We hire out drilling rigs to tunnelling contractors. Charging from a separate lift holds up every blast, so we want a wheeled tunnel drill jumbo with three drill booms and two charging baskets.

1. We need 12 a year, at a build cost of no more than €750,000 each. The builder is a heavy steel fabricator with a machine shop. It has no foundry and can't mill anything longer than 2 m.
2. From one set-up it must drill an arched face 12 m wide at the floor and 7.5 m high, with holes parallel to the tunnel.
3. Holes are 64 mm across and at least 3.0 m deep, in hard rock. It must take our stock T38 rods, 3,705 mm long.
4. Each basket carries 250 kg, with its floor up to 8.5 m above the ground. Baskets must keep out of the drills' way during drilling. People must be able to get down after the power fails.
5. The operators must see all three bits while drilling. Anyone driving, drilling or charging must be able to stop the whole machine.
6. Between faces it travels under its own power, at 7.5 km/h on the level and up slopes of 1 in 5. It must pass a portal 3.8 m wide and 4.7 m high.
7. Travelling mass is 44 t at most.
8. For drilling it runs from a 400 V, 50 Hz, 400 A outlet up to 80 m behind it. The motors may total 180 kW.
9. It works in water, grit and falling stones. Moving joints must be greasable, and the booms' wearing surfaces replaceable underground with hand tools.

**Design reasoning**

**Reaching the arch**

The outer floor holes and the crown set the drill booms. I put three boom roots across the front of the frame, the side ones 1,235 mm from the middle. A boom 4.0 m long from its lift pin, swung out 45°, reaches 5.6 m from the middle, which is short of the 6 m needed. A longer fixed boom would reach, but would add its length to the rig on the road. So the boom telescopes by 1,600 mm.

The feed sits beside a rotary actuator that turns it through a full circle, with the drill rod 1,072 mm from the axis. That carries the drill out toward floor, wall or roof. With the boom level, half the width is then 1,235 + 6,300 × sin 45° + 1,072 = 6,762 mm. At the floor, with the boom 23° down, it is 1,235 + (700 + 5,600 × cos 23°) × sin 45° + 1,031 = 6,406 mm. With the centre boom at 60° the top hole is at 2,555 + 5,600 × sin 60° + 180 + 1,072 = 8,657 mm.

I consider slewing drives with encoders and computer positioning. The cost aim rules them out, so bought cylinders, hand levers and holding valves do the work. The 160 mm lift cylinder gives 422 kN at 21 MPa. With the boom level its lever is 453 mm, so it lifts 191 kN·m. Fully out, with the feed run forward, I estimate the load at (2,100 kg × 4.5 m + 670 kg × 8 m) × 9.81 = 145 kN·m.

Drilling loads the swing harder than moving does. At the edge of the 12 m face, 20 kN of thrust acts 4.8 m from the swing pin, or 95 kN·m. The two swing cylinders hold about 114 kN·m at full swing before their valves open at 29 MPa.

**Three metres of hole from a five-metre beam**

A plain cylinder with 3,400 mm of stroke would be over 6.8 m long when open, and the beam is 5.1 m. I use 1,700 mm of stroke and let ropes over two sheaves double it. The 63 mm cylinder gives 65 kN, so each rope sees at most 33 kN. The rope breaks at 100 kN. Normal feed force is 20 kN.

The beam is an aluminium extrusion, because it hangs at the far end of the boom and its section runs unchanged from end to end. Stainless liners cover its rails and bronze shoes run on them. The drill strikes 360 J at 55 blows a second, which is 19.8 kW. Apart from the stainless flushing head, its housings are machined from case-hardening steel, since there is no foundry. The piston, spool and gears are of the same steel.

**Baskets that reach high and get out of the way**

The basket boom pivots 3,440 mm above the ground and rises 36°. Closed it is 3.8 m long. One moving section would add 3.15 m and bring the floor to only 7.9 m. Two sections bring it to 3,440 + 10,100 × sin 36° + 384 = 9,761 mm.

Fully out, I estimate the load at about 140 kN·m, to be proved by a load test. The 140 mm cylinder lifts 323 kN × 0.503 m = 163 kN·m. Even that whole moment gives only 123 MPa in the base tube (1.32 million mm³), whose steel yields at 355 MPa.

A fixed root at the front would leave the closed basket among the feeds. So each basket boom rides on a yoke that runs 3,450 mm along a side track, driven by rack and pinion. A master cylinder moved by the boom feeds the levelling cylinder, which keeps the floor level without electronics.

EN 280 asks for a top rail 1,100 mm above the basket's floor, and it stands at that height. A rail at 933 mm would be 167 mm short. The middle rail, hand guard and control stand are set high to match.

**An operator deck for two heights**

A fixed deck high enough to look over the booms would not pass the portal: raised, its lamps stand at about 5.7 m. The deck therefore climbs 1,540 mm on two leaning masts with cylinders inside. Only one mast guides it sideways, so that small errors between the masts can't jam it.

**Plate, tube and what the shop can't mill**

At 12 a year I don't want press tools. The frame, pedestal and boom fittings are cut and welded S355 plate, and the booms are steel hollow section. Most thin sheet and pipe, as in baskets, tanks and covers, is S235. The longest tubes can't be milled, so I leave all of them as bought, within 1% on size. Bronze wear plates and shims, chosen at assembly, set the play. The plates at the boom mouths slide out forwards once two bolts are backed off.

Pivot pins are 42CrMo4, apart from the baskets' welded king pins in S355. The main boom pivots run in greased bronze bushes. Cylinders, axles, engine, pumps, valves, rotary actuators and the cable reel's drive are bought.

**Standing and travelling**

Four jacks carry the rig while it drills. Each lifts 258 kN, so the front pair lifts 515 kN. The whole rig weighs an estimated 483 kN, which is too close to rely on, so each jack's load with the booms fully out has to be worked out. The front jacks slide outward to a stance of 3,978 mm over the feet and draw in for travel.

A slope of 1 in 5 needs about 104 kN at the wheels for a 49 t rig, rolling included. One axle with half the weight would grip for only about 95 kN on wet rock at a friction of 0.4. Both axles are therefore driven. The gearbox gives 4,500 N·m × 22 × 0.9 / 0.665 m = 134 kN.

**Hoses, cable and stopping**

Wrapped bundles run along each drill boom and sag in a loop under the telescope. On the basket booms the bundle hangs in four loops from eyes, two of them on rollers. A drag chain follows each yoke.

The 100 m trailing cable winds onto a reel at the tail. Three 55 kW pumps and two 7.5 kW motors make exactly 180 kW. Five stop buttons in series drop two relays, which cut the pump motors, the diesel and the carrier's oil. A 24 V pump can still bring the baskets down, worked from the ground.

**Order of building and service**

The frame is welded and painted first. Jacks and axles follow, then the machinery. Feeds are built on the bench and lowered onto the finished drill booms. Yokes enter their tracks from the rear, after which the stops are bolted on. The deck follows the basket booms. Hoses come last, then flushing and load tests. Hatches, clean-out covers and grease nipples serve the upkeep.

**Check against the brief**

- Cost: not costed. Hand levers, bought cylinders and cut plate serve it. Material, bought parts and hours must be priced against the €750,000 before release.
- Face: reach met, at 12.8 m wide at the floor and 8.66 m high, against 12 m and 7.5 m. The hose wheel beside the feed stands out past the rod, so how close holes can come to floor and wall is to be tested. The circuit that keeps a feed parallel while its boom moves is still to be drawn and tested.
- Holes: met. The bit's buttons start 33 mm behind the nose pad's face, so 3,400 mm of feed gives 3.37 m of the 3.0 m asked. The T38 rod and 64 mm bit fit.
- Baskets: floor height met, at 9.76 m for 8.5 m. The 250 kg load, the way down without power and the clearance from working drills are to be tested.
- Sight of the bits: to be tested, since the basket booms stand at the sides of the view. Stopping: met, with buttons on the deck, in both baskets, on the dash and on a cabinet.
- Travel: speed met, at 8.5 km/h against 7.5 km/h. The slope is met by 134 kN against 104 kN.
- Portal: the carrier is about 3.45 m wide over its hoses and 4.24 m high. The folded position of booms and baskets, roofs included, is to be tested.
- Mass: missed. I estimate 49.2 t, which is 5.2 t over. Plain plate is cheap but heavy, and brakes and tyres must be checked at that mass. Thinner, ribbed plate in frame, pedestal and floors must save that and the basket roofs' weight; its strength is to be worked out and the first rig weighed, and welding will cost more.
- Power: met, at 180 kW. At an efficiency of 0.94 and a power factor of 0.87 the motors draw 318 A, and the control supply 6 A, of the outlet's 400 A. The cable leaves 20 m over the 80 m asked. With the outlet near, much of it stays wound up and runs hotter, so the current it can carry on the reel has to be worked out.
- Wet work and service: partly missed. The main pivots and the boom mouths have grease nipples. The pins on which cylinders swing and hose wheels turn would run dry without their own, so each has a grease way to where it bears, and a nipple sunk in its head, out of the way of stones. At the lift cylinder's foot the swing cylinder leaves only 45 mm in front of the pin, or 63 mm with the boom swung fully to one side, so the rig carries a grease gun with an angled coupler. The mouth plates change with hand tools. The plates at the tubes' tails come out only with the inner section drawn. The pivots' bushes take about 50 kN to shift, and there is no press underground. The rig therefore carries a screw puller, whose M24 screw gives that force at about 240 N·m. The bushes on which the basket booms rise lie against the tube's wall, where a puller can't get behind them, so it grips a groove 3 mm deep in the bore. An opening for changing the tail plates would take most of a tube's wall, so I ask the buyer whether the workshop may do them. Sealing against water and grit is to be tested, and so are the roofs over deck and driver. The baskets have no roof against falling stones. Each needs one that stops them. Its plate and posts have to be worked out, and every 100 kg of it uses up 11 of the 23 kN·m that its boom has to spare, so the load test must be done with the roof on.

I know of another weak spot. At full lift the drill boom's lift hose may brush the swing bracket. Rubbed through, it would burst, so it must be led clear of the bracket at every lift and swing. Large plates have their edges broken by hand before painting.

The model below doesn't have the basket roofs, the rerouted hose, the lighter plate, the drag chains' links, the puller or the grease gun yet, and I won't release it without them and the buyer's answer on the tail plates.

design.py (build123d, millimetres) builds the pieces and their assembly, and ends with product, the parts list, where each made piece names the folder of its shop programs. Its other words: bodies: what moves as one, the first standing still; joins: how the copies of a body hold; joints: a tree, each at 0 in the pose drawn; stops: copies that meet at the end of a range; loops: pins that close a linkage; couples: gears, screws, belts and cables; cables: drawn only; order: each copy with the way it comes from, and how far; show: about six seconds of the product at work; carries: the load of its use; yearly: how many are made in a year; spec: the ratings, loads, sizes and flows of such a product; drives: what moves each axis; tools: tool points with their payload; tolerances: datums, sizes and fits that matter, by piece. Part 1 of 8:

FILE: design.py
"""Three-boom tunnel drill jumbo with two charging baskets, 44 t.

Every link is laid out in a frame of its own: x toward the tunnel face, y to the right, z up.
"""
import math
from collections import namedtuple
from contextlib import contextmanager

from build123d import *


X, Y, Z = Vector(1, 0, 0), Vector(0, 1, 0), Vector(0, 0, 1)
BOTH = (-1, 1)

DrillPose = namedtuple("DrillPose", "name y z hand swing lift reach tilt yaw slide")
BasketPose = namedtuple("BasketPose", "name hand yoke swing lift middle tip tilt swivel")
ROOT_X, ROOT_Y, ROOT_Z, CENTRE_ROOT_Z = -130, 1235, 2300, 2555
DRILL_BOOMS = [DrillPose("centre", 0, CENTRE_ROOT_Z, -1, 11, 1.5, 1200, -3, -2.5, 350),
               DrillPose("left", -ROOT_Y, ROOT_Z, -1, -10.2, -17.1, 1450, 17.7, 11.8, 1280),
               DrillPose("right", ROOT_Y, ROOT_Z, 1, 15.8, -15.2, 1560, 14.3, -7, 1280)]
BASKET_BOOMS = [BasketPose("left basket", -1, 3450, -3.1, 28.1, 2185, 2190, -27.2, 5.6),
                BasketPose("right basket", 1, 3450, 13.8, 26.1, 2185, 2275, -24.8, -5)]
DECK_RISE, JACK_OUT = 1540, 180

# Fits and hydraulics
PIN_PLAY, SIDE_PLAY, PAD_PLAY, PRESS, LIGHT_PRESS = 0.2, 1, 0.5, 0.09, 0.05
SHIM_T = 4  # nominal: shims and wear plates are chosen at assembly to set the play of a slide
MAIN_SEAT, WRIST_SEAT, CHUCK_SEAT, GUIDE_SEAT = 85, 75, 85, 60
PIN_HEAD, CLIP_GAP = 5, 0.3
NIPPLE_ROOM = (18, 12)  # diameter and depth in a pin's head: a grease gun's coupler goes in
SWINGING_PINS = {(30, 104), (40, 112), (40, 144), (40, 180), (40, 220), (50, 112), (50, 180), (50, 232), (70, 200), (70, 440)}  # diameter and grip: cylinders swing and hose wheels turn on these
TUBE_SIZE_TOLERANCE, TUBE_WALL_TOLERANCE, ROOT_GAP = 0.01, 0.1, 5  # EN 10210 hollow sections, left as bought; a weld's gap takes up their size
CIRCLIP = {30: (28.6, 1.5, 2.5), 40: (37.5, 1.75, 4), 50: (47, 2, 4.5), 60: (57, 2, 4.5), 70: (67, 2.5, 4.5)}  # DIN 471: groove, thickness, edge margin
PITCH = {3: 0.5, 8: 1.25, 10: 1.5, 12: 1.75, 16: 2, 20: 2.5, 24: 3}
HEX_HEAD = {16: (24, 10), 20: (30, 12.5), 24: (36, 15)}  # ISO 4017: flats, height
FLANGE_D, FLANGE_T, FLANGE_CIRCLE, FLANGE_BORE, CAP_SCREWS = 140, 15, 108, 50, (3, 42)
TUBE_CORNER, TUBE_GAP, TAIL_PLATE_L, PEG_D, MOUTH_GAP, MOUTH_T, MOUTH_BOLT = 1.5, 8, 150, 40, 12, 46, 36
MOUTH_POCKET = 16.5
PAD, PAD_T = 120, 30
WEAR_PLATE_W = 184  # it bears beside the tubes' webs
OIL_MPA = 21  # at the relief valves. The holding valves open at 29: they bear 20 kN of thrust anywhere on the face, and 10 kN across the tunnel

# Drill boom: x from the swing axis, z from the lift pin
SWING_RANGE, LIFT_RANGE, TILT_RANGE, YAW_RANGE, ROLL_RANGE, DUMP_RANGE = (-45, 45), (-30, 60), (-60, 30), (-45, 45), (-180, 180), (0, 90)
BOOM_L, BOOM_STROKE, SLIDE_STROKE, FEED_STROKE = 4000, 1600, 1600, 3400
ROOT_FACE, ROOT_T, ROOT_HALF = -200, 40, 315
ROOT_BOLTS = [(s * 270, z) for s in BOTH for z in (-650, -525, -315, -120, 80)]
LUG_T, COLUMN_TOP, COLUMN_L, COLUMN_W = 60, -40, 560, 140
LIFT_PIN, CHEEK_T, FORK_HALF, FORK_T = 380, 30, 215, 30
LIFT_FOOT, LIFT_LUG, SADDLE_L, SADDLE_T, BOOM_LUG_H = (50, -450), (1780, -245), 560, 25, 100
LIFT_HOSE_AT, LIFT_HOSE_L, HOSE_ELBOW, ELBOW_DIPS, BOW_DIP = (190, -675), 1200, 60, (35, 10), 25
SWING_ANCHOR, SWING_TRUNNION, SWING_Z = (-100, 215), (350, 225), -420
TRUNNION_D, TRUNNION_SOCKET, TRUNNION_T, TRUNNION_KEEPER = 50, 35, 40, 40
OUTER, INNER = (220, 240, 12), (180, 200, 16)  # width, height, wall
OUTER_X, MOUTH_L, INNER_X, REACH_PINS = (160, 2850), 100, (390, 3060), (330, 3005)
HEAD_PLATE_T, HEAD_HALF, HEAD_T, REACH_PORT, END_PLATE = 25, 90, 20, (330, 60), (228, 280)
TILT_FOOT, TILT_CRANK = (-850, 205), (-60, 250)
KNUCKLE_T, KNUCKLE_H, YAW_PIN, YAW_LUG_T = 25, 200, (320, 180), 40
YAW_TRUNNION, YAW_CRANK = (-330, 230), (35, 250)
WRIST_FACE, WRIST_T = 170, 30
WRIST_BOLTS = [(y, s * 78) for s in BOTH for y in (-110, 0, 110)]
ARM_X, ARM_Z, ARM_D, ARM_PAD, ARM_FOOT_T, ROLLOVER_NOSE = 670, 60, 150, 165, 25, 350
ARM_BOLTS = [(s * 120, z) for s in BOTH for z in (-110, 0, 110)]
DOWEL_D, WRIST_DOWELS, ARM_DOWELS = 30, [(-120, 0), (120, 0)], [(-120, -55), (120, 55)]
FEED_OFFSET, DUMP_HUB_L, DUMP_PLANE = 785, 218, 167
DUMP_FOOT, DUMP_CRANK, DUMP_BLOCK, HOLDER_T = (720, 100), (153, -95), (820, 920), 16
SPINE, SPINE_X, SPINE_Z, HOLDER_POSTS = (140, 100, 8), (-650, 1140), 135, (-560, 1060)
HOSE_RING_D, HOSE_RING_H, BOOM_RINGS, HEAD_RING, BASE_RINGS = 130, 90, (750, 1250, 1750, 2250), (-800, -30), (700, 2000)

# Feed: x from the dump axis with the beam drawn back, z from the beam's underside
BEAM_Z, BEAM_X, END_T = 290, (-3200, 1900), 20
RAIL_TIP, RAIL_Z, LINER_T, LINER_LEG = 115, (30, 170), 2, 40
SIGMA = [(85, 0), (RAIL_TIP, RAIL_Z[0]), (70, 75), (70, 125), (RAIL_TIP, RAIL_Z[1]), (85, 200), (65, 200), (65, 194), (89, 170), (58, 139), (58, 61), (89, 30), (73, 14)]
BEAM_SECTION = SIGMA + [(-y, z) for y, z in reversed(SIGMA)]
BEAM_FLOOR = SIGMA[-1][1]
END_BOLTS = [(s * 101, z) for s in BOTH for z in RAIL_Z]
LINER_SCREW = 2495
SHOE_L, SHOE_Y, SHOE_H, SHOE_VEE, SHOE_BOLT = 160, (97, 155), 80, 118.2, (55, 137)
ROD_Z, NOSE_Z, NOSE_L, FEED_RAM_Y, FEED_RAM_Z, FEED_PIN = 380, 215, 70, -18, 102, -3120
SLIDE_PIN, SLIDE_STEADY, STEADY_BOLT, MANIFOLD_X = (1600, -53), -300, 42, -420
HOSE_WHEEL_Y, HOSE_WHEEL_W, HOSE_WHEEL_ROOT = 262.5, 154, 230  # compact DN19 hose, 28 across, bends to R120
FEED_PORT = (FEED_PIN - 50, FEED_RAM_Z)
SLIDE_BOLTS = [(a * 36, b * 38) for a in BOTH for b in BOTH]
ROPE_D = 10  # compacted eight-strand rope, grade 2160: it breaks at 100 kN
SHEAVES, SHEAVE_D, ROPE_Y, ROPE_ANCHOR, ROPE_LUG = (-2460, -200), 168, (38, FEED_RAM_Y), -480, -2140  # return rope, and feed rope on the cylinder's axis
RETURN_BEARING, FEED_BEARING, SHEAVE_FORK = (62, 40, 23), (68, 40, 38), 64
ROPE_R, ANCHOR_BOLT, ANCHOR_L, ANCHOR_Z, STUD_L, STUD_THREAD, STUD_ENDS = (SHEAVE_D + ROPE_D) / 2 - 11, (75, 22), 30, 30, 165, 110, (35, 5)
SLED_Z, SLED_T, SLED_SHOES, ROPE_LUG_L, CARRIAGE_SHOE, CARRIAGE_BOLTS = 210, 25, (-2740, -2090), 70, 5, (-90, -50)
CENTRALIZER_T, MIDDLE_GUIDE, HOSE_WHEEL, BOLLARD_X = 40, 125, (-60, 350), -3040

# Rock drill: x from its front face, inner sizes
DRILL_X, CRADLES, CRADLE_H = -1850, (-355, -885), 65
COVER_X, CASE_X, DAMPER_X, CYLINDER_X, BACK_X = (-190, -155), (-300, -190), (-390, -300), (-850, -390), (-935, -850)
BLOCK_HALF, BLOCK_Z, PISTON_BORE, REAR_STEM, FRONT_STEM, NOSE_D, SHANK_D, GUIDE_L, SEAL_L, LANTERN_L = 80, (-80, 100), 55, 40, 50, 38, 40, 55, 10, 35
STEM_PLAY, LAND_PLAY, SLIP, NEEDLE_PLAY = 0.05, 0.09, 0.03, 0.04
PISTON_SEAT, PISTON_SEAT_L, SPIGOT, DRAIN_AT, STEM_SEAL = 70, 76, 8, 17, (5, 8)  # the seal's wall and length
CORD, CORD_GROOVE = 3.5, (3, 4.8)  # O-rings; their groove's depth and width
LEAD_IN_L, LEAD_IN_ANGLE, LEAD_IN_R = 2.5, 20, 0.5  # ISO 3601-2, at each mouth that an O-ring passes
IMPACT, BLOW, SHANK_FLOAT, SHANK_COLLAR, WATER_X = -285, 30, 14, (-161, -145), -GUIDE_L - SEAL_L - LANTERN_L / 2
# In an idle blow the piston's collar runs into a dashpot in its front guide, 1 past impact, and the oil there stops it within 10 of the dashpot's 12.
# The shank floats further than that, and lands on a hardened ring.
DASHPOT_D, DASHPOT_L, DASHPOT_PLAY, DASHPOT_LEAD, FRONT_CHAMBER, STOP_RING = 62, 12, 0.3, 1, (67, 122), (80, 16)
# Percussion pressure on the damper's shoulder (1,826 mm2, 31 kN) bears the feed thrust; the recoil drives that oil into the accumulators.
DAMPER_D, DAMPER_HEAD, DAMPER_ROOM, DAMPER_DEPTH, DAMPER_TRAVEL = 85, 25, 10, 74, 5
VALVE_Z, VALVE_D, VALVE_TIP, VALVE_TRAVEL = 54, 22, 12, 18
# Pressure always bears on the piston's front shoulder (412 mm2) and on the spool's tip. Near the end of the back stroke the front land
# uncovers the pilot way, the spool goes forward and opens the rear shoulder (1,119 mm2) to pressure: at 170 bar, 360 J a blow and
# 55 blows a second from 115 L/min. Near impact the piston's groove drains the pilot way, and the spool goes back and opens the return.
CONTROL_X, RETURN_X, PILOT_X, PRESSURE_X, PILOT_LINK, PILOT_Y, PRESSURE_Y = -753, -645, -550, -480, -827, 33, -33
ACCUMULATORS = [((x, -BLOCK_HALF, VALVE_Z), -Y) for x in (-778, -580)] + [((RETURN_X - 5, BLOCK_HALF, 0), Y)]
DRAINS = [x - s * DRAIN_AT for s, x in zip(BOTH, CYLINDER_X)]
PORT_PITCH, PORT_THREAD, PLUG_L = 1.5, 19, 12
OilWay = namedtuple("OilWay", "mouth along thread plugged bores")  # bores: diameter and depth
OIL_WAYS = [*[OilWay((x, y, VALVE_Z), X * -s, 20, True, [(17, 232)]) for y in (PRESSURE_Y, PILOT_Y) for s, x in zip(BOTH, CYLINDER_X)],
            *[OilWay((x, 0, BLOCK_Z[1]), -Z, 20, x == CONTROL_X, [(16, 85)]) for x in (CONTROL_X, RETURN_X, PRESSURE_X)],
            *[OilWay(at, -out, 20, False, [(d, BLOCK_HALF)]) for (at, out), d in zip(ACCUMULATORS, (16, 10, 16))],
            OilWay((PRESSURE_X, -BLOCK_HALF, VALVE_Z), Y, 20, False, [(15, BLOCK_HALF)]),  # to the damper
            OilWay((PILOT_X, 0, BLOCK_Z[1]), -Z, 20, True, [(10, 85)]),
            *[OilWay((x, BLOCK_HALF, VALVE_Z), -Y, 20, True, [(7, BLOCK_HALF)]) for x in (PILOT_X, PILOT_LINK)],
            *[OilWay((x, 0, BLOCK_Z[0]), Z, 12, False, [(7, 60)]) for x in (*DRAINS, RETURN_X)],  # leak oil from both guides to the return
            OilWay((CYLINDER_X[0], 0, VALVE_Z), X, 24, True, [(VALVE_D, 221), (VALVE_TIP, 278)])]
DAMPER_WAY = OilWay((DAMPER_X[1] - DAMPER_HEAD - DAMPER_ROOM / 2, -BLOCK_HALF, 0), Y, 20, False, [(7, 45)])
AIR_WAY = OilWay((IMPACT - 1, 0, BLOCK_Z[1]), -Z, 12, False, [(7, 70)])
TIE_RODS, TIE_HOLE, TIE_L = [(a * 55, z - b * 22) for a in BOTH for b, z in zip(BOTH, BLOCK_Z)], 20.5, 805
CASE_DOWEL, DOWEL_DEPTH, COVER_DOWELS, DAMPER_DOWELS = (14, 32), 16.5, [(-62, 45), (110, -55)], [(-62, 45), (62, -28)]
FLUSHING_BOLTS = (6, 124, 30)
MODULE, CHUCK_TEETH, PINION_TEETH, GEAR_W, BACKLASH, GEAR_ROOM = 3, 36, 19, 60, 0.2, 61
IDLER_Y = MODULE * (CHUCK_TEETH + PINION_TEETH) / 2
MOTOR_Y = IDLER_Y + MODULE * PINION_TEETH
SHANK_FLATS, SHANK_END, ROD_L, IDLER_PIN, IDLER_SEAT, IDLER_BORE, CHUCK_BUSH_L = 48, 140, 3705, 25, 26, 35, 28
MOTOR_BOLT, MOTOR_SPIGOT, MOTOR_SHAFT, MOTOR_KEY = 53.2, (82.55, 6), (25, 55), (8, 15.9)  # SAE A two-bolt flange; DIN 6885 keyway
DRIVE_BORE, DRIVE_BEARING = 25.2, (47, 40, 20)  # the motor's shaft floats in the gear, and passes only torque
Pocket = namedtuple("Pocket", "side y d top depth bored sealed", defaults=[False])  # round, in the front (1) or back (-1) face of a housing
CASE_POCKETS = [*[Pocket(1, y, d, 0, GEAR_ROOM, False) for y, d in ((0, 124), (IDLER_Y, 72), (MOTOR_Y, 72))],
                Pocket(1, 0, CHUCK_SEAT, GEAR_ROOM, GEAR_ROOM + CHUCK_BUSH_L, True), Pocket(1, MOTOR_Y, DRIVE_BEARING[0], GEAR_ROOM, GEAR_ROOM + DRIVE_BEARING[2] + 1, True),
                Pocket(-1, MOTOR_Y, MOTOR_SPIGOT[0], 0, MOTOR_SPIGOT[1] + 1, True)]
COVER_POCKETS = [Pocket(-1, 0, CHUCK_SEAT, 0, COVER_X[1] - COVER_X[0], True), Pocket(-1, MOTOR_Y, DRIVE_BEARING[0], 0, DRIVE_BEARING[2] + 1, True)]
BACK_POCKETS = [Pocket(1, 0, PISTON_SEAT, 0, SPIGOT, True)]
DAMPER_POCKETS = [Pocket(1, 0, DAMPER_D, 0, DAMPER_HEAD + DAMPER_ROOM, True, sealed=True), Pocket(1, 0, PISTON_SEAT, DAMPER_HEAD + DAMPER_ROOM, DAMPER_DEPTH, True, sealed=True),
                  Pocket(-1, 0, PISTON_SEAT, 0, SPIGOT, True)]

# Basket boom: x from the swing axis, z from the lift pivot
YOKE_STROKE, STAGE_STROKE, TELESCOPE_L = 3450, 3150, 3800
SLEW_RANGE, LUFF_RANGE, LEVEL_RANGE, SWIVEL_RANGE = (-35, 35), (-30, 36), (-38, 33), (-35, 35)
YOKE_HOME, YOKE_Y, YOKE_Z = -4110, 1380, 3440
TRACK_X, TRACK_Z, TRACK_HALF, CHANNEL, TRACK_FLOOR_T = (-5450, -190), 2490, 275, (200, 80, 20), 20
YOKE_DECK, YOKE_DECK_T, KEEL_Y, KEEL_T, YOKE_SHOES, YOKE_PINION, PINION_D = -700, 30, 178, 25, (340, -1210), -1130, 120
RACK, RACK_X, RACK_BOLTS = (3700, 75, 50), -3500, [(x, 110) for x in range(-1750, 2000, 500)]  # the counterbores stay 21 behind the teeth's roots
STOP_L, STOP_T, STOP_BOLTS = 200, 40, (-30, -140)  # a stop for each keel; the supply's bend rolls out between them
TRACK_BRACKET, BRACKET_T, BRACKET_PORT = ((TRACK_HALF, 0), (TRACK_HALF, -50), (55, -500)), 20, (170, -70)  # it takes a yoke's roll into a post
YOKE_SHOE_L, YOKE_SCREW, YOKE_PEG, YOKE_MOTOR_BOLT = 250, 90, 60, 85
EYE_BORE, EYE_D, EYE_H, EYE_T, EYE_STEM = 58, 90, 80, 16, 28
# A yoke's oil and current come in a drag chain that rolls along the track beside the inner keel; its links aren't drawn
BUNDLE_D, SUPPLY_LANE, SUPPLY_EYE, TRACK_PORT, UNDER_TRACK = 50, 118, -1330, -3600, 2160
SUPPLY_BEND = (YOKE_Z + YOKE_DECK + EYE_H - TRACK_Z - BUNDLE_D / 2) / 2
BOOM_VALVE, BOOM_VALVE_AT, BOOM_VALVE_BOLT = (420, 110, 170), (-640, -130), 240
LEVER_SCREW, GROUND_LEVERS_Z = 150, 1620
TOWER_HALF, TOWER_T, TOWER_BACK, TOWER_TOP, BEACON_X, TOWER_EYE_X, TOWER_PORT = 130, 16, -950, 100, -720, -290, (-480, -510)
TOWER_COVER, TOWER_SCREWS = ((-440, 90), (-910, 90), (-910, -245), (-620, -245)), [(-490, 65), (-690, 65), (-885, 65), (-885, -220), (-640, -220)]
TOWER_BOLTS = range(-850, -260, 110)
LUFF_PIN = 410  # room for the telescope's tail
CHEEK_BOSS_T = 45
# The luff drives a master cylinder with open ports, whose oil goes to the level cylinder's holding valves: the floor stays level within half a degree.
# The boom valve's seventh spool feeds the same two lines to trim the floor, and its port reliefs guard them
MASTER_FOOT, MASTER_LUG, MASTER_Y, MASTER_STAY_T = (120, -340), (1000, -259), 163, 15
LUFF_FOOT, LUFF_LUG, SLEW_FOOT, SLEW_CRANK, SLEW_Z = (60, -500), (1400, -289), (-800, 245), (0, 260), -320
BASE, MIDDLE, TIP = (268, 328, 12), (228, 288, 12), (188, 248, 8)
BASE_X, MIDDLE_X, TIP_X, COLLAR_L, BOSS_L, RUNNER_T = (-260, 3390), (-170, 3504), (-85, 3618), 90, 60, 16
ROLLER_D, ROLLER_W, ROLLER_STUD, ROLLER_INSET, RUNNER_GAP, RUNNER_RIM, RUNNER_RISE = 19, 11, (8, 20), 18, 3, 42, 100
FESTOON_BEND = 205
FESTOON_L, BOOM_LOOP_L = 1850, 2620  # of hose from eye to eye along a telescope, and under an inner boom; fully out these are 1,650 and 2,550 apart
SIDE_PLATE_LEAD = 70  # the middle section's side wear plates lie ahead of its pin
STAGE_PINS, STAGE_SOCKET = ((-215, 50), (-130, -62), (TIP_X[1] - 70, -62)), 38
TAIL_NIPPLE = 300  # it greases the track of the upper tail plate
TAIL_DOUBLERS = [MIDDLE_X[0] + TAIL_PLATE_L / 2 + STAGE_STROKE - k * SADDLE_L for k in range(2)]  # over the last of that track, where the plate presses with up to 190 kN
STAGE_OUT_MPA = 12  # port reliefs on the telescope's outward stroke: 94 and 60 kN, a quarter of what buckles the rods
LEVEL_CRANK, LEVEL_FOOT, SWIVEL_PIN, NECK_HALF, NECK_T, NECK_Z, TIP_EAR_T = (-40, -220), (780, -100), (950, 300), 60, 12, (-170, 269), 19
TIP_EAR_HALF, TIP_EAR_FLAT = 132, 60
SWIVEL_FOOT, SWIVEL_CRANK, SWIVEL_Z, SWIVEL_T, NECK_PORT = (-590, 170), (0, 150), -94, 30, (420, -80)
BASKET_L, JOIST, JOIST_PITCH, GRID_T, TOE_TOP = 1600, (40, 80, 3), 394, 4, 234
BASKET_W = 3 * JOIST_PITCH + JOIST[0]
PIPE, POST_PIPE, SOCKET_PIPE, COPE = (34, 2.5), (27, 2.5), (43, 3), 11
RAIL_X, RAIL_Y, RAIL_BEND, MID_RAIL, TOP_RAIL, GUARD_Z, POLE_TOP, POLE_D, POLE_L = 780, 594, 120, 737, 1167, 982, 1690, 35, 1075
END_POSTS, SIDE_POSTS, POLES, STAND_PORT = 235, (130, -420), (620, -650), 832
STAND_T, STAND_AT, STAND_TOP, STAND_LEVERS, STAND_STOP = 5, 330, 927, -635, -565
RAIL_PATH = [(0, -RAIL_Y), (RAIL_X, -RAIL_Y), (RAIL_X, RAIL_Y), (0, RAIL_Y)]
GUARD_SIDE = [(SIDE_POSTS[0], RAIL_Y + POST_PIPE[0] / 2), (SIDE_POSTS[0], 745), (930, 745)]
GUARD_PATH, GUARD_BEND, SIDE_STAY_ANGLE, HARNESS_X = [(x, -y) for x, y in GUARD_SIDE] + GUARD_SIDE[::-1], 75, 73, 190
HANDLE_PIPE, HANDLE_PATH, HANDLE_BEND = (21, 2.5), [(0, -200), (90, -200), (90, 200), (0, 200)], 42
TALL_HOOP, LOW_HOOP = ([(0, -215), (h, -215), (h, 215), (0, 215)] for h in (1050, 620))

# Carrier: x from the front axle, z from the floor
WHEELBASE, TYRE_R, TYRE_W, FRONT_DISC, REAR_DISC, DISC_T, WHEEL_OFFSET, STUD_CIRCLE = 3500, 665, 390, 1041, 1311, 14, 225, 335
KINGPIN, STEER_RANGE, ROCK_RANGE, TRACK_ARM, STEER_ARM, STEER_FOOT, STEER_Z = 830, (-28, 21), (-10, 10), (330, -150), (-280, -40), (-400, -800), -170
TRACK_ROD_SEAT = 50
CARDAN_D, CARDAN_SPIGOT, CARDAN_BOLTS = 150, 90, (8, 130, 22.5)  # DIN 150 flange
AXLE_RATIO, PINION_FLANGE, SHAFT_L, TRUNNION_X = 22, 420, 1030, 290
BELLY_Z, BELLY_T, FRAME_TOP, FLOOR_T, FRAME_END, FRAME_HALF, WEB_T, INNER_WEB = 880, 40, 1260, 30, -4700, 500, 50, 290
NOSE = (770, 1060), (130, 1540)
NOSE_COVER_T, NOSE_SCREWS = 10, [(x, s * (INNER_WEB - (WEB_T + PAD) / 2)) for s in BOTH for x in (200, 660)]
PEDESTAL_X, PEDESTAL_Z, PEDESTAL_T, PEDESTAL_HALF, CENTRE_TOP = (-780, ROOT_X + ROOT_FACE - ROOT_T), 1580, 50, 1550, 2680
SADDLE = (770, 2150, -150), (560, 2090)
PEDESTAL_PORT, PEDESTAL_PORT_Z = (340, 80, 35), 2350  # the centre boom's hoses go in at the back and up through the cap
TRACK_SEAT, BODY_HALF, POST_SECTION = TRACK_Z - TRACK_FLOOR_T, 1500, (150, 150, 12)
PLATFORM_X, BEARERS, TRACK_POST, BAY_X, BAY_Z, BULKHEAD_T = (-2650, -1500), (-1650, -2520), -2520, (-4350, -2650), 1630, 30
FRONT_JACK, REAR_JACK, JACK_SPREAD, JACK_STROKE = 950, -WHEELBASE - 975, 1814, 450
JACK_GUIDE, JACK_LEG, GUIDE_Z, JACK_PINS, FOOT_T, JACK_LAMP_Z = (220, 220, 10), (180, 180, 12), (295, 1150), (80, 1075), 25, 880
OUTRIGGER, OUTRIGGER_SLIDE, OUTRIGGER_Z, OUTRIGGER_DIP, OUTRIGGER_L, OUTRIGGER_STROKE = (310, 410, 20), (250, 350, 20), 865, 12, 1170, 450
OUTRIGGER_PINS = (110, 1200)
# Jack legs, outriggers and masts run on two rings of pegged wear plates, which stay inside the guide over the whole stroke
SLIDE_GAP, SLIDE_PLATE, JACK_PLATES, MAST_PLATES, OUTRIGGER_PLATES, OUTRIGGER_ROWS = 10, (100, 90), (620, 780), (160, 475), (230, 660), (-48, 48)
JACK_NIPPLE, OUTRIGGER_NIPPLE, MAST_NIPPLE = 560, 600, 1700
MUDGUARD_R, MUDGUARD_Y, MUDGUARD_ARC, MUDGUARD_T = 765, (620, 1480), (10, 165), 4
TAIL_END, TAIL_Z, TAIL_Y, HOOD_Y = -WHEELBASE - 3785, 1030, (-1080, 560), (-880, 400)
REEL, REEL_R, REEL_Y, DRUM_R, COIL_R, STAND_Y, REEL_T = (-5770, 1500), 940, (640, 1136), 440, 750, (490, 520), 8
STEP_X, STEP, TREADS, SKIRT_Z = -2375, (444, 220), (270, 590, 940), 900  # the top tread lies behind a foothold in the left skirt
HOOD_SIDE_T, FOOT_W = (6, 3), 60
HOOD_BOLTS, HOOD_BEACON, HOOD_FILLER = (-5000, -7000), (-7070, 200), (-6650, 200)
HATCHES, HATCH, HATCH_KNOBS = [(x, 1640) for x in (-6720, -5970, -5220)], (680, 760), (320, 250)
SUPPLY_PLUG = (150, 360)  # diameter and length
CAB_X, CAB_HALF, CAB_TOP = (-4220, -2780), 560, 4010
GUARD_W, GUARD_H, GUARD_FRAME, KICK_H, CAB_DOOR = (CAB_X[1] - CAB_X[0] - 70) / 2, 1100, 20, 150, 650  # ISO 14122-3
CABINETS, CABINET_W, CABINET_H, CABINET_TOP, CABINET_Y = (-1720, -2990), 640, 810, -20, (1160, 1490)
LAMP, LAMP_Z = (440, 380, 280), 800  # width, height, depth
MAST_FOOT, MAST_Y, MAST_LEAN, MAST, MAST_SLIDE, MAST_L, MAST_TOP, MAST_PINS = (-1690, 435), 860, 20, (160, 160, 10), (120, 120, 10), 2170, 2480, (55, 2420)
DECK_STROKE = round(DECK_RISE / math.cos(math.radians(MAST_LEAN)))
DECK_X, DECK_Z, DECK_HALF, SHELF_Z, ROOF_Z, ROOF_X, ROOF_HALF = (-2100, -1250), 1795, 770, 2760, 3770, (-2250, -880), 865
CONSOLE_BOLTS = [(s * 70, SHELF_Z + PAD / 2) for s in BOTH]
HOSE_COMBS = DECK_Z + 330, DECK_Z + 60
MAST_HEAD = (140, 140, 8)
LEVER_PITCH, LEVER_BOOT, BANK_LEVERS, BANK_SCREW, BANK_THREAD = 60, 44, 6, 205, 38
CONSOLES, LEVER_X, CANOPY_POSTS, CANOPY_LAMPS, DOOR_POST = (-510, 0, 510), -1100, (-2040, -1090), 415, (-2068.5, 185)

# Units on feet: middle of the base, and half the spacing of the four M16 bolts
UNITS = {"Power pack": ([(-3500, y, BAY_Z) for y in (700, 0, -700)], (650, 280)), "Oil cooler": ([(-3400, -1280, BAY_Z)], (300, 130)),
         "Compressor": ([(-3980, 1260, BAY_Z)], (330, 180)), "Lubricator": ([(-3470, 1380, BAY_Z)], (70, 70)),
         "Water booster": ([(-1650, -1120, FRAME_TOP + FLOOR_T)], (100, 330)),
         "Battery": ([(-1850, 1250, FRAME_TOP + FLOOR_T)], (290, 170)), "Engine": ([(-6450, -380, TAIL_Z)], (350, 340)),
         "Air receiver": ([(-5050, 180, TAIL_Z)], (170, 170)), "Emergency pump": ([(-2305, 1260, FRAME_TOP + FLOOR_T)], (95, 150)),
         "Carrier valve": ([(-4530, 200, FRAME_TOP + FLOOR_T)], (90, 260))}
# Returning oil goes round the baffle's front end to reach the suction pipes. The tank's left rear corner is the landing to deck and ladder
OIL_TOP, FILTERS, OIL_FILLER, BAFFLE_Y = FRAME_TOP + FLOOR_T + 405, [(-2480, 460), (-2280, 590)], (-2260, 150), 350
SUCTIONS, OIL_DRAIN, FUEL_Y, FUEL_H, FUEL_FILLER = [(-2520, y) for y in (250, 100, -50)], (-2080, -620), -455, 380, (-5060, -250)
CLEAN_OUT, CLEAN_OUT_D, TANK_END_T, CLEAN_OUT_SCREWS, TANK_PORT, SUCTION_PIPE = (-2280, 195), (260, 340), 10, (10, 300), 62, (60.3, 3.2)
LADDER_X, LADDER_Y, RUNGS = -2560, -400, (1955, 2220)
STILES = [(LADDER_X, LADDER_Y + s * (JOIST_PITCH - JOIST[0] + POLE_D) / 2) for s in BOTH]
JUNCTIONS, JUNCTION, JUNCTION_BOLT = [(-575, -600, PEDESTAL_Z), (-575, 0, CENTRE_TOP + 20), (-575, 600, PEDESTAL_Z)], (160, 420, 130), 235
FRAME_PORT, COLUMN_X, SEAT_X, DRIVER_Y = (-4450, -180), -3000, -3700, 200
DASH_STOP, DECK_STOP, PUMP_STATION, STATION_SCREW = (-55, 230, 560), (-1205, 255), (-1205, 0), 165

# Folded sheet: thickness, width and the path of its middle
Fold = namedtuple("Fold", "t width path")
FOLDS = {
    "Oil tank": Fold(6, 1400, [(-1350, 0), (-1350, 390), (-2600, 390), (-2600, 0)]),
    "Fuel tank": Fold(4, 800, [(-4820, 0), (-4820, FUEL_H), (-5300, FUEL_H), (-5300, 0)]),
    "Hood": Fold(3, HOOD_Y[1] - HOOD_Y[0], [(-4760, 2350), (-6300, 2350), (-7230, 1980), (-7230, TAIL_Z)]),
    "Cabinet shell": Fold(3, CABINET_Y[1] - CABINET_Y[0], [(-CABINET_W / 2, CABINET_TOP - 1.5), (-CABINET_W / 2, -CABINET_H), (CABINET_W / 2 + 1.5, -CABINET_H)]),
    "Lamp guard": Fold(6, LAMP[2], [(s * LAMP[0] / 2, k * LAMP[1] / 2) for s, k in ((-1, -1), (-1, 1), (1, 1), (1, -1))]),
    "Console shelf": Fold(6, 2 * DECK_HALF - 20, [(DECK_X[0], DECK_Z - 3), (DECK_X[1] - 9, DECK_Z - 3), (DECK_X[1] - 9, SHELF_Z - 3), (-800, SHELF_Z - 3), (-800, SHELF_Z - 55)]),
    "Console hood": Fold(3, 484, [(-820, SHELF_Z), (-820, 3020), (-860, 3075), (-1040, 3075)]),
    "Tower back": Fold(10, 2 * TOWER_HALF, [(TOWER_BACK - 5, YOKE_DECK), (TOWER_BACK - 5, TOWER_TOP + 5), (ROOT_FACE - 30, TOWER_TOP + 5)]),
    "Toe plate": Fold(3, TOE_TOP - JOIST[1] - GRID_T, [(3 - BASKET_L / 2, BASKET_W / 2 - 1.5), (BASKET_L / 2 - 1.5, BASKET_W / 2 - 1.5), (BASKET_L / 2 - 1.5, -BASKET_W / 2)]),
    "Control stand": Fold(STAND_T, 400, [(-520, JOIST[1] + GRID_T), (-520, STAND_TOP), *[((POST_PIPE[0] + STAND_T) / 2 - RAIL_X, z) for z in (STAND_TOP, MID_RAIL + 30)]]),
}

# Cabinets: switchgear by width, height and depth, and its places from the middle of the top edge
SWITCHGEAR = {"Starter": (170, 400, 190), "Main breaker": (170, 400, 150), "Control supply": (170, 400, 170)}
CABINET_GLAND, EARTH_SCREW, GASKET_T = (60, -700), (-95, -590), 2
GEAR_PLACES = [(x, -290) for x in (-190, 0, 190)]
BOARD, BOARD_AT, BOARD_HOLES, STANDOFF = (100, 70, 1.6), (0, -640), [(a * 45, b * 30) for a in BOTH for b in BOTH], 10
TERMINALS = [(x, z) for z in (24, -24) for x in (-25, 0, 25)]  # supply, stop buttons, reset; starter coils, fuel solenoid, dump valve
CABINET_WINDOW = 36 - CABINET_W / 2, CABINET_W / 2 - 36, 30 - CABINET_H, CABINET_TOP - 30, 10
HINGE = (-CABINET_W / 2 - 21.5, CABINET_Y[1] + 9)
HINGE_H, HINGE_SOCKET, HINGE_PROUD = 25, (14.5, 13), 12  # a knuckle's upper half is reamed for the dowel; its lower half swings on one
DOOR_HOLE = (GEAR_PLACES[0][0], -440)  # for the breaker's handle, or a stop button
DOOR_SCREWS, DOOR_HINGES = [(s * (CABINET_W / 2 - 18), z) for s in BOTH for z in range(60 - CABINET_H, 0, 225)], (-190, -640)

# Hydraulic cylinders: closed is from pivot to pivot, eyes are their widths at foot and rod
# A long one comes with a polyamide steady that slides in the section named, so that only its rod is free to buckle.
Ram = namedtuple("Ram", "bore rod closed stroke pin eyes neck mount steady shimmed", defaults=[None, 0])
STEADY_L, STEADY_PLAY = 50, 2


def span(fixed, moving, angles):
    """Closed length and stroke of a cylinder between a fixed point and one that turns about the origin."""
    short, long = sorted((Vector(moving).rotate(Axis.Z, a) - Vector(fixed)).length for a in angles)
    return math.floor(short), math.ceil(long) - math.floor(short)


def within(*sections, side=0):
    """The widths of eyes that go into the narrowest tubes of these sections."""
    return [s[side] - 2 * s[2] - math.ceil(TUBE_SIZE_TOLERANCE * s[side] + 2 * TUBE_WALL_TOLERANCE * s[2] + SIDE_PLAY) for s in sections]


def shimmed_to(section, side=0):
    """The width over the shim rings that come with a barrel's eye, and are chosen at assembly to centre it in its tube"""
    return section[side] - 2 * (section[2] + PAD_PLAY)


RAMS = {
    "Swing": Ram(125, 63, *span(SWING_ANCHOR, SWING_TRUNNION, SWING_RANGE), 50, (0, 60), 70, "trunnion"),
    "Lift": Ram(160, 90, *span(LIFT_FOOT, LIFT_LUG, LIFT_RANGE), 70, (138, 138), 150, "eye"),
    "Reach": Ram(80, 56, REACH_PINS[1] - REACH_PINS[0], BOOM_STROKE, 40, within(OUTER, INNER), 60, "inside", INNER, shimmed_to(OUTER)),
    "Tilt": Ram(125, 56, *span(TILT_FOOT, TILT_CRANK, TILT_RANGE), 50, (138, 180), 65, "eye"),
    "Feed swing": Ram(110, 50, *span(YAW_TRUNNION, YAW_CRANK, YAW_RANGE), 50, (0, 60), 55, "trunnion"),
    "Dump": Ram(110, 50, *span(DUMP_CRANK, DUMP_FOOT, DUMP_RANGE), 50, (60, 60), 90, "eye"),
    "Slide": Ram(63, 50, SLIDE_PIN[0] - HOLDER_POSTS[0], SLIDE_STROKE, 30, (51, SPINE[0] - 3), 65, "inside"),
    "Feed": Ram(63, 50, 3090, FEED_STROKE // 2, 30, (0, 76), 60, "sheaves", SIGMA),
    "Slew": Ram(90, 50, *span(SLEW_FOOT, SLEW_CRANK, SLEW_RANGE), 40, (60, 60), 95, "eye"),
    "Luff": Ram(140, 80, *span(LUFF_FOOT, LUFF_LUG, LUFF_RANGE), 70, (388, 138), 150, "eye"),
    "Master": Ram(63, 36, *span(MASTER_FOOT, MASTER_LUG, LUFF_RANGE), 30, (62, 62), 75, "inside"),
    "First stage": Ram(100, 70, STAGE_PINS[1][0] - STAGE_PINS[0][0], STAGE_STROKE, 40, within(MIDDLE, BASE), 40, "gland", TIP),
    "Second stage": Ram(80, 63, STAGE_PINS[2][0] - STAGE_PINS[1][0], STAGE_STROKE, 30, (*within(MIDDLE), 62), 60, "inside", TIP, shimmed_to(MIDDLE)),
    "Level": Ram(80, 45, *span(LEVEL_CRANK, LEVEL_FOOT, LEVEL_RANGE), 40, (118, 2 * HEAD_HALF), 70, "inside"),
    "Swivel": Ram(50, 30, *span(SWIVEL_FOOT, SWIVEL_CRANK, SWIVEL_RANGE), 30, (72, 62), 100, "eye"),
    "Jack": Ram(125, 90, JACK_PINS[1] - JACK_PINS[0] - JACK_OUT, JACK_STROKE, 60, within(JACK_GUIDE, JACK_LEG), 70, "inside", shimmed=shimmed_to(JACK_GUIDE)),
    "Outrigger": Ram(63, 40, OUTRIGGER_PINS[1] - OUTRIGGER_PINS[0], OUTRIGGER_STROKE, 30, within(OUTRIGGER, OUTRIGGER_SLIDE, side=1), 60, "inside", shimmed=shimmed_to(OUTRIGGER, 1)),
    "Deck": Ram(63, 45, MAST_PINS[1] - MAST_PINS[0], DECK_STROKE, 30, within(MAST, MAST_SLIDE), 50, "inside", shimmed=shimmed_to(MAST)),
    "Steering": Ram(80, 45, *span(STEER_FOOT, STEER_ARM, STEER_RANGE), 40, (48, 48), 100, "eye"),
}
EARS = {"Ear 30": (30, 70, 20), "Ear 40": (40, 115, 25), "Ear 50": (50, 100, 25)}  # pin, height, thickness


# Sketches and features that the pieces share

def profile(*corners):
    """A face through corners (x, y) and round arcs (x, y, r) about their centres; a negative r is a hollow."""
    if sum(a[0] * b[1] - a[1] * b[0] for a, b in zip(corners, corners[1:] + corners[:1])) < 0:
        corners = corners[::-1]
    circles = [(Vector(c[0], c[1]), c[2] if len(c) > 2 else 0) for c in corners]
    lines, edges = [], []
    for (a, r), (b, s) in zip(circles, circles[1:] + circles[:1]):
        along, lean = (b - a).normalized(), (r - s) / (b - a).length
        out = along * lean + Vector(along.Y, -along.X) * math.sqrt(1 - lean ** 2)
        lines.append((a + out * r, b + out * s))
    for (a, b), (c, _) in zip(lines, lines[1:] + lines[:1]):
        edges.append(Edge.make_line(a, b))
        if (c - b).length > 1e-6:
            edges.append(Edge.make_tangent_arc(b, b - a, c))
    return Face(Wire(edges))


def oblong(u0, u1, v0, v1, r=0):
    return (u0 + r, v0 + r, r), (u1 - r, v0 + r, r), (u1 - r, v1 - r, r), (u0 + r, v1 - r, r)


def centred(w, h, r=0):
    return oblong(-w / 2, w / 2, -h / 2, h / 2, r)


def symmetric(*half):
    """Corners mirrored about the second axis."""
    return (*half, *((-c[0], *c[1:]) for c in reversed(half) if c[0]))


def circle_of(count, d, start=0):
    return [(d / 2 * math.cos(a), d / 2 * math.sin(a)) for a in (math.radians(start + 360 * k / count) for k in range(count))]


def grid(u, v):
    return [(a * u, b * v) for a in BOTH for b in BOTH]


def spot(axis, level, point=(0, 0)):
    """The point at a level along a main axis, from its two other coordinates."""
    u, v = point[:2]
    return Vector(level, u, v) if axis.X else Vector(u, level, v) if axis.Y else Vector(u, v, level)


def prism(axis, size, *corners, mode=Mode.ADD):
    """Extrudes a profile along a main axis; size is (from, to), or a thickness about zero."""
    start, end = size if isinstance(size, tuple) else (-size / 2, size / 2)
    plane = Plane.YZ if axis.X else Plane.XZ if axis.Y else Plane.XY
    extrude(Pos(axis * start) * (plane * profile(*corners)), end - start, dir=axis, mode=mode)


def disc(axis, size, d, *points, mode=Mode.ADD):
    start, end = size if isinstance(size, tuple) else (-size / 2, size / 2)
    with Locations(*[Plane(spot(axis, (start + end) / 2, p), z_dir=axis) for p in points or [(0, 0)]]):
        Cylinder(d / 2, end - start, mode=mode)


def holes(axis, d, *points):
    disc(axis, 16000, d, *points, mode=Mode.SUBTRACT)


def windows(axis, *outlines):
    plane = Plane.YZ if axis.X else Plane.XZ if axis.Y else Plane.XY
    extrude([Pos(axis * -8000) * (plane * profile(*o)) for o in outlines], 16000, dir=axis, mode=Mode.SUBTRACT)


def turned(*points, axis=Z, at=(0, 0, 0), mode=Mode.ADD):
    """Revolves a profile of (diameter, level) about an axis."""
    plane = Plane(at, z_dir=axis)
    revolve(plane * Face(Wire.make_polygon([(d / 2, 0, z) for d, z in points])), Axis(at, axis), mode=mode)


def blind(way, level, d, depth, *points, tapped=True):
    """Blind holes from a face; under a thread the tap drill runs three pitches deeper."""
    core, floor = (d - PITCH[d], depth + 3 * PITCH[d]) if tapped else (d, depth)
    steps = [(d, depth), (core, depth)] if tapped else []
    for p in points or [(0, 0)]:
        turned((0, 0), (d, 0), *steps, (core, floor), (0, floor + 0.3 * core), axis=way, at=spot(way, level, p), mode=Mode.SUBTRACT)


def bush_seats(axis, limits, seat, depth):
    """A bore with a shouldered seat for a bush at each end."""
    holes(axis, seat - 1)
    for start in limits[0], limits[1] - depth:
        disc(axis, (start, start + depth), seat, mode=Mode.SUBTRACT)


def hollow(axis, size, section):
    """A rectangular hollow section, hot finished."""
    w, h, wall = section
    prism(axis, size, *centred(w, h, TUBE_CORNER * wall))
    windows(axis, centred(w - 2 * wall, h - 2 * wall, (TUBE_CORNER - 1) * wall))


def sleeve(outer, bore, length, edge=1):
    a, b = -length / 2, length / 2
    turned((bore + 2 * edge, a), (outer - 2 * edge, a), (outer, a + edge), (outer, b - edge), (outer - 2 * edge, b), (bore + 2 * edge, b), (bore, b - edge), (bore, a + edge))


def hexagon(flats):
    return circle_of(6, flats / math.cos(math.pi / 6))


def bends(path, radius):
    """For each corner of a path: where its arc starts, its centre, where it ends, and its angle, left positive."""
    found = []
    for a, b, c in zip(*([Vector(p) for p in path][k:] for k in range(3))):
        u, v = (b - a).normalized(), (c - b).normalized()
        angle = math.atan2(u.cross(v).Z, u.dot(v))
        back = radius * math.tan(abs(angle) / 2)
        found.append((b - u * back, b - u * back + Z.cross(u) * math.copysign(radius, angle), b + v * back, math.degrees(angle)))
    return found


def course(path, radius, aside=0):
    """The edges of a path with round corners, shifted to its left."""
    left = lambda a, b: Z.cross((Vector(b) - Vector(a)).normalized()) * aside
    last, edges = Vector(path[0]) + left(*path[:2]), []
    for k, (start, _, end, _) in enumerate(bends(path, radius)):
        start, end = start + left(*path[k:k + 2]), end + left(*path[k + 1:k + 3])
        edges += [Edge.make_line(last, start), Edge.make_tangent_arc(start, start - last, end)]
        last = end
    return edges + [Edge.make_line(last, Vector(path[-1]) + left(*path[-2:]))]


def folded(fold):
    """Sheet folded along y; its middle follows the path in (x, z), with an inside radius of twice its thickness."""
    near, far = (course(fold.path, 2.5 * fold.t, s * fold.t / 2) for s in BOTH)
    ends = [Edge.make_line(near[0] @ 0, far[0] @ 0), Edge.make_line(near[-1] @ 1, far[-1] @ 1)]
    extrude(Pos(0, -fold.width / 2) * (Plane.XZ * Face(Wire(near + far + ends))), fold.width, dir=Y)


def bent_pipe(pipe, path, radius):
    line = Wire(course(path, radius))
    ring = Face(Wire.make_circle(pipe[0] / 2), [Wire.make_circle(pipe[0] / 2 - pipe[1])])
    sweep(Plane(line @ 0, z_dir=line % 0) * ring, line)


def straight_pipe(pipe, length):
    disc(Z, (0, length), pipe[0])
    holes(Z, pipe[0] - 2 * pipe[1])


def gear_face(teeth):
    """Involute teeth of 20 degrees, the first on x."""
    pitch = MODULE * teeth / 2
    base, tip, root = pitch * math.cos(math.radians(20)), pitch + MODULE, pitch - 1.25 * MODULE
    unrolled = lambda r: math.tan(math.acos(min(base / r, 1))) - math.acos(min(base / r, 1))
    half = lambda r: (math.pi * MODULE / 2 - BACKLASH) / (2 * pitch) + unrolled(pitch) - unrolled(r)
    at = lambda r, k, s: Vector(r, 0).rotate(Axis.Z, 360 * k / teeth + s * math.degrees(half(r)))
    edges = []
    for k in range(teeth):
        for s in BOTH:
            edges += [Edge.make_line(at(root, k, s), at(base, k, s)), Edge.make_three_point_arc(at(base, k, s), at(pitch, k, s), at(tip, k, s))]
        edges += [Edge.make_line(at(tip, k, -1), at(tip, k, 1)), Edge.make_line(at(root, k, 1), at(root, k + 1, -1))]
    return Face(Wire.combine(edges)[0])


def wear_faces(section):
    """The outward way of each face of a telescope tube, and the middle of that face."""
    return [(way * s, way * s * size / 2) for way, size in zip((Y, Z), section) for s in BOTH]


def peg_holes(tail, lead=0):
    holes(Y, PEG_D, (tail + TAIL_PLATE_L / 2 + lead, 0))
    holes(Z, PEG_D, (tail + TAIL_PLATE_L / 2, 0))


def mouth(inner, length):
    w, h, _ = inner
    prism(X, length, *centred(w + 2 * MOUTH_T, h + 2 * MOUTH_T, 30))
    windows(X, centred(w + 2 * MOUTH_GAP, h + 2 * MOUTH_GAP, 6))
    windows(X, centred(WEAR_PLATE_W + 4, h + 2 * MOUTH_POCKET, 2))
    windows(X, centred(w + 2 * MOUTH_POCKET, WEAR_PLATE_W + 4, 2))
    for axis in Y, Z:
        holes(axis, 16, (0, -MOUTH_BOLT), (0, MOUTH_BOLT))
    disc(Z, (-h, 0), 8, mode=Mode.SUBTRACT)


def grease_hole(axis, height=0):
    """Tapped M8 into the room between two bushes."""
    disc(axis, (0, 200), 8, (0, height), mode=Mode.SUBTRACT)


def grease_way(top, level):
    """From a nipple sunk in a pin's head to the level where the pin bears."""
    seat = top - NIPPLE_ROOM[1]
    for d, low in (NIPPLE_ROOM[0], seat), (8, seat - 12), (6.8, level - 4):
        disc(Z, (low, top), d, mode=Mode.SUBTRACT)
    holes(Y, 5, (0, level))


# Families of like pieces

def clevis_pin(d, grip, bore=0, grooves=1):
    """A headed pin with a DIN 471 groove; its origin is the middle of its grip. One that goes through a hollow section has a second, for a tube over size."""
    shank, top, (groove, clip, edge) = d - PIN_PLAY, grip / 2, CIRCLIP[d]
    width = clip + 0.15
    end, *levels = [-top - CLIP_GAP - k * (width + edge) for k in range(grooves, -1, -1)]
    cuts = [point for z in levels for point in ((shank, z - width), (groove, z - width), (groove, z), (shank, z))]
    with BuildPart() as p:
        turned((bore, end), (shank - 1, end), (shank, end + 0.5), *cuts, (shank, top), (d + 10, top), (d + 10, top + PIN_HEAD), (bore, top + PIN_HEAD))
        if (d, grip) in SWINGING_PINS:
            grease_way(top + PIN_HEAD, 0)
    return p.part


def flanged_pin(d, length):
    """Its spigot is welded into a flange."""
    shank, spigot = d - PIN_PLAY, FLANGE_BORE - PIN_PLAY
    with BuildPart() as p:
        turned((0, -length), (shank - 4, -length), (shank, 2 - length), (shank, 0), (spigot, 0), (spigot, FLANGE_T), (0, FLANGE_T))
    return p.part


def bush(outer, bore, length):
    with BuildPart() as p:
        sleeve(outer + PRESS, bore, length)
    return p.part


def greased_bush(outer, bore, length):
    """Grease runs round its groove and through two holes to the pin. A puller grips the groove in its bore, near the inner end."""
    with BuildPart() as p:
        sleeve(outer + PRESS, bore, length)
        cut_groove(outer - 3, 0, 10)
        disc(Z, (9 - length / 2, 17 - length / 2), bore + 6, mode=Mode.SUBTRACT)
        holes(Y, 4)
    return p.part


def grooved_bush(outer, bore, length, groove):
    a, b = length / 2, groove / 2
    half = [(bore, a - 1), (bore + 2, a), (outer - 2, a), (outer, a - 1), (outer, b), (outer - 5, b)]
    with BuildPart() as p:
        turned(*half, *((d, -z) for d, z in reversed(half)))
    return p.part


def ring(outer, bore, length):
    """The outside of a bought bearing."""
    with BuildPart() as p:
        sleeve(outer, bore, length, 0.3)
    return p.part


def lip_seal(rod, outer, length):
    """A ring with its lips toward +z, drawn free: rod and bore squeeze them by a sixth."""
    a, b, flare = -length / 2, length / 2, (outer - rod) / 10
    with BuildPart() as p:
        turned((rod, a), (outer, a), (outer + flare, 0), (outer + flare, b), (outer - 3, b), ((rod + outer) / 2, 0), (rod + 3, b),
               (rod - flare, b), (rod - flare, 0))
    return p.part


def o_ring(bore):
    with BuildPart() as p:
        Torus((bore + CORD) / 2, CORD / 2)
    return p.part


def cut_groove(root, level, width):
    """Cuts a groove round the outside of a piece that is turned about z."""
    turned((root, level - width / 2), (400, level - width / 2), (400, level + width / 2), (root, level + width / 2), mode=Mode.SUBTRACT)


def screw_plug(d):
    with BuildPart() as p:
        disc(Z, (-PLUG_L, 0), d)
        prism(Z, (-5, 0), *hexagon(d / 2), mode=Mode.SUBTRACT)
    return p.part

def ear(pin, height, thickness):
    with BuildPart() as p:
        prism(Y, thickness, (height, -1.6 * pin), (height, 1.6 * pin), (0, 0, pin))
        holes(Y, pin)
    return p.part


def circlip(d):
    groove, thickness, _ = CIRCLIP[d]
    with BuildPart() as p:
        disc(Z, (-thickness, 0), d + 8)
        holes(Z, groove)
        windows(Z, oblong(0, d, -2, 2))
    return p.part


def hex_bolt(d, length):
    flats, height = HEX_HEAD[d]
    with BuildPart() as p:
        prism(Z, (0, height), *hexagon(flats))
        disc(Z, (-length, 0), d)
    return p.part


def cap_screw(d, length):
    with BuildPart() as p:
        disc(Z, (0, d), {3: 5.5, 6: 10, 8: 13, 10: 16}.get(d, 1.5 * d))
        prism(Z, (0.45 * d, d), *hexagon(0.85 * d), mode=Mode.SUBTRACT)
        disc(Z, (-length, 0), d)
    return p.part


def trunnion_half(ram):
    return 0.6 * ram.bore + 15


def ram_room(ram):
    """Where the piston's room starts and ends, and where the gland ends, from the barrel's pivot."""
    nose = {"trunnion": 45, "gland": 35}.get(ram.mount, ram.closed - ram.neck)
    end = nose - (90 if ram.mount == "trunnion" else 0.7 * ram.bore)
    return end - ram.stroke - ram.bore / 2, end, nose


def steady_outline(ram):
    """About the cylinder's axis. The feed's grips the beam's waist; the first stage's stands on the second stage's barrel."""
    if ram.steady is SIGMA:
        return [(y + FEED_RAM_Y, z - FEED_RAM_Z) for y, z in symmetric((72, 45), (57, 60), (57, 140), (72, 155))]
    w, h, wall = ram.steady
    y, z = w / 2 - wall - STEADY_PLAY, h / 2 - wall - STEADY_PLAY
    if ram.mount == "gland":
        return oblong(-y, y, STAGE_PINS[1][1] - STAGE_PINS[0][1] + 0.6 * RAMS["Second stage"].bore + 1, z - STAGE_PINS[0][1], 10)
    level = STAGE_PINS[1][1] if ram.steady is TIP else 0
    return oblong(-y, y, -z - level, z - level, 10)


def ram_barrel(ram):
    start, end, nose = ram_room(ram)
    outer = 1.2 * ram.bore
    tail = {"trunnion": start - 165, "gland": start - 150, "sheaves": 265}.get(ram.mount, ram.neck)
    with BuildPart() as p:
        turned((0, tail), (outer - 12, tail), (outer, tail + 6), (outer, nose - 4), (outer - 8, nose), (0, nose), axis=X)
        if ram.mount == "trunnion":
            prism(X, 80, *centred(2 * trunnion_half(ram), outer + 10, 20))
            prism(X, (tail + 40, tail + 160), *oblong(0, outer / 2 + 45, -35, 35))  # holding valves
            for s in BOTH:
                disc(Y, tuple(sorted(s * (trunnion_half(ram) - depth) for depth in (0, TRUNNION_SOCKET))), TRUNNION_D, mode=Mode.SUBTRACT)
        elif ram.mount == "gland":
            prism(X, 2 * nose, *centred(ram.eyes[0], outer + 2, 20))
            for s in BOTH:
                disc(Y, tuple(sorted(s * (ram.eyes[0] / 2 - depth) for depth in (0, STAGE_SOCKET))), ram.pin, mode=Mode.SUBTRACT)
        elif ram.mount == "sheaves":
            origin = FEED_PIN + ram.closed
            (back, front), (groove, clip, _) = (origin - x for x in SHEAVES), CIRCLIP[40]
            prism(X, (0, tail + 6), *centred(SHEAVE_FORK, 72))
            prism(X, (80, tail - 5), *centred(FEED_BEARING[2] + 1, 100), mode=Mode.SUBTRACT)
            holes(Y, 40, (front, 0))
            prism(Z, (0, SLED_Z - FEED_RAM_Z), *oblong(0, 80, -25, 25))
            blind(-Z, SLED_Z - FEED_RAM_Z, 16, 26, *[(origin - x, 0) for x in CARRIAGE_BOLTS])
            near, far = (ROPE_Y[0] - FEED_RAM_Y + s * RETURN_BEARING[2] / 2 + CLIP_GAP * (s > 0) for s in BOTH)
            turned((0, 0), (50, 0), (50, near), (40, near), (40, far), (groove, far), (groove, far + clip + 0.15), (40, far + clip + 0.15), (40, far + 5), (0, far + 5), axis=-Y, at=(back, 0, 0))
        else:
            disc(Y, ram.eyes[0], 1.8 * ram.pin)
            if ram.shimmed:
                disc(Y, ram.shimmed, 1.4 * ram.pin)  # the shim rings are drawn as one with the eye
            prism(X, (0, tail), *centred(min(ram.eyes[0] - 4, 0.7 * ram.bore), 1.2 * ram.pin))
            holes(Y, ram.pin)
            if ram.mount == "eye":
                prism(X, (tail + 60, tail + 170), *oblong(-0.35 * ram.bore, 0.35 * ram.bore, 0, outer / 2 + 40))  # holding valves
                disc(X, (tail + 170, end), 16, (0, outer / 2 + 14))
                prism(X, (end - 14, end + 14), *oblong(-14, 14, 0, outer / 2 + 28))
        if ram.steady:
            level = tail + 10 if ram.mount == "gland" else nose - 10 - STEADY_L
            prism(X, (level, level + STEADY_L), *steady_outline(ram))
        turned((0, start), (ram.bore, start), (ram.bore, end), (ram.rod, end), (ram.rod, nose), (0, nose), axis=X, mode=Mode.SUBTRACT)
    return p.part


def ram_rod(ram):
    """Piston, rod and eye; the origin is the eye."""
    back = ram_room(ram)[0] - ram.closed
    piston, rod, neck = ram.bore - PIN_PLAY, ram.rod - PIN_PLAY, min(ram.rod, ram.eyes[1], 1.6 * ram.pin) - 4
    with BuildPart() as p:
        turned((0, back), (piston, back), (piston, back + ram.bore / 2), (rod, back + ram.bore / 2), (rod, -ram.neck), (neck, -ram.neck), (neck, 0), (0, 0), axis=X)
        disc(Y, ram.eyes[1], 1.8 * ram.pin)
        holes(Y, ram.pin)
    return p.part


def case_outline():
    (low, high), side = BLOCK_Z, BLOCK_HALF - 20
    return (-side, low + 20, 20), (side, low + 20, 20), (160, -44, 32), (160, 44, 32), (side, high - 20, 20), (-side, high - 20, 20)


def drill_block(limits):
    """The tie rods lie evenly about its middle."""
    prism(X, limits, *oblong(-BLOCK_HALF, BLOCK_HALF, *BLOCK_Z, 20))
    holes(X, TIE_HOLE, *TIE_RODS)


def pockets(limits, rounds):
    for pocket in rounds:
        face = limits[pocket.side > 0]
        disc(X, tuple(sorted((face, face - pocket.side * pocket.depth))), pocket.d, (pocket.y, 0), mode=Mode.SUBTRACT)
        if pocket.sealed:
            lead_in(pocket.d, (face - pocket.side * pocket.top, pocket.y, 0), X * -pocket.side)


def lead_in_rounds(d):
    """The centres of a lead-in's two rounded edges, as radius and depth."""
    slope = math.radians(LEAD_IN_ANGLE)
    return [(d / 2 + LEAD_IN_L * math.tan(slope) + LEAD_IN_R * math.tan(math.pi / 4 - slope / 2), LEAD_IN_R), (d / 2 + LEAD_IN_R, LEAD_IN_L + LEAD_IN_R * math.tan(slope / 2))]
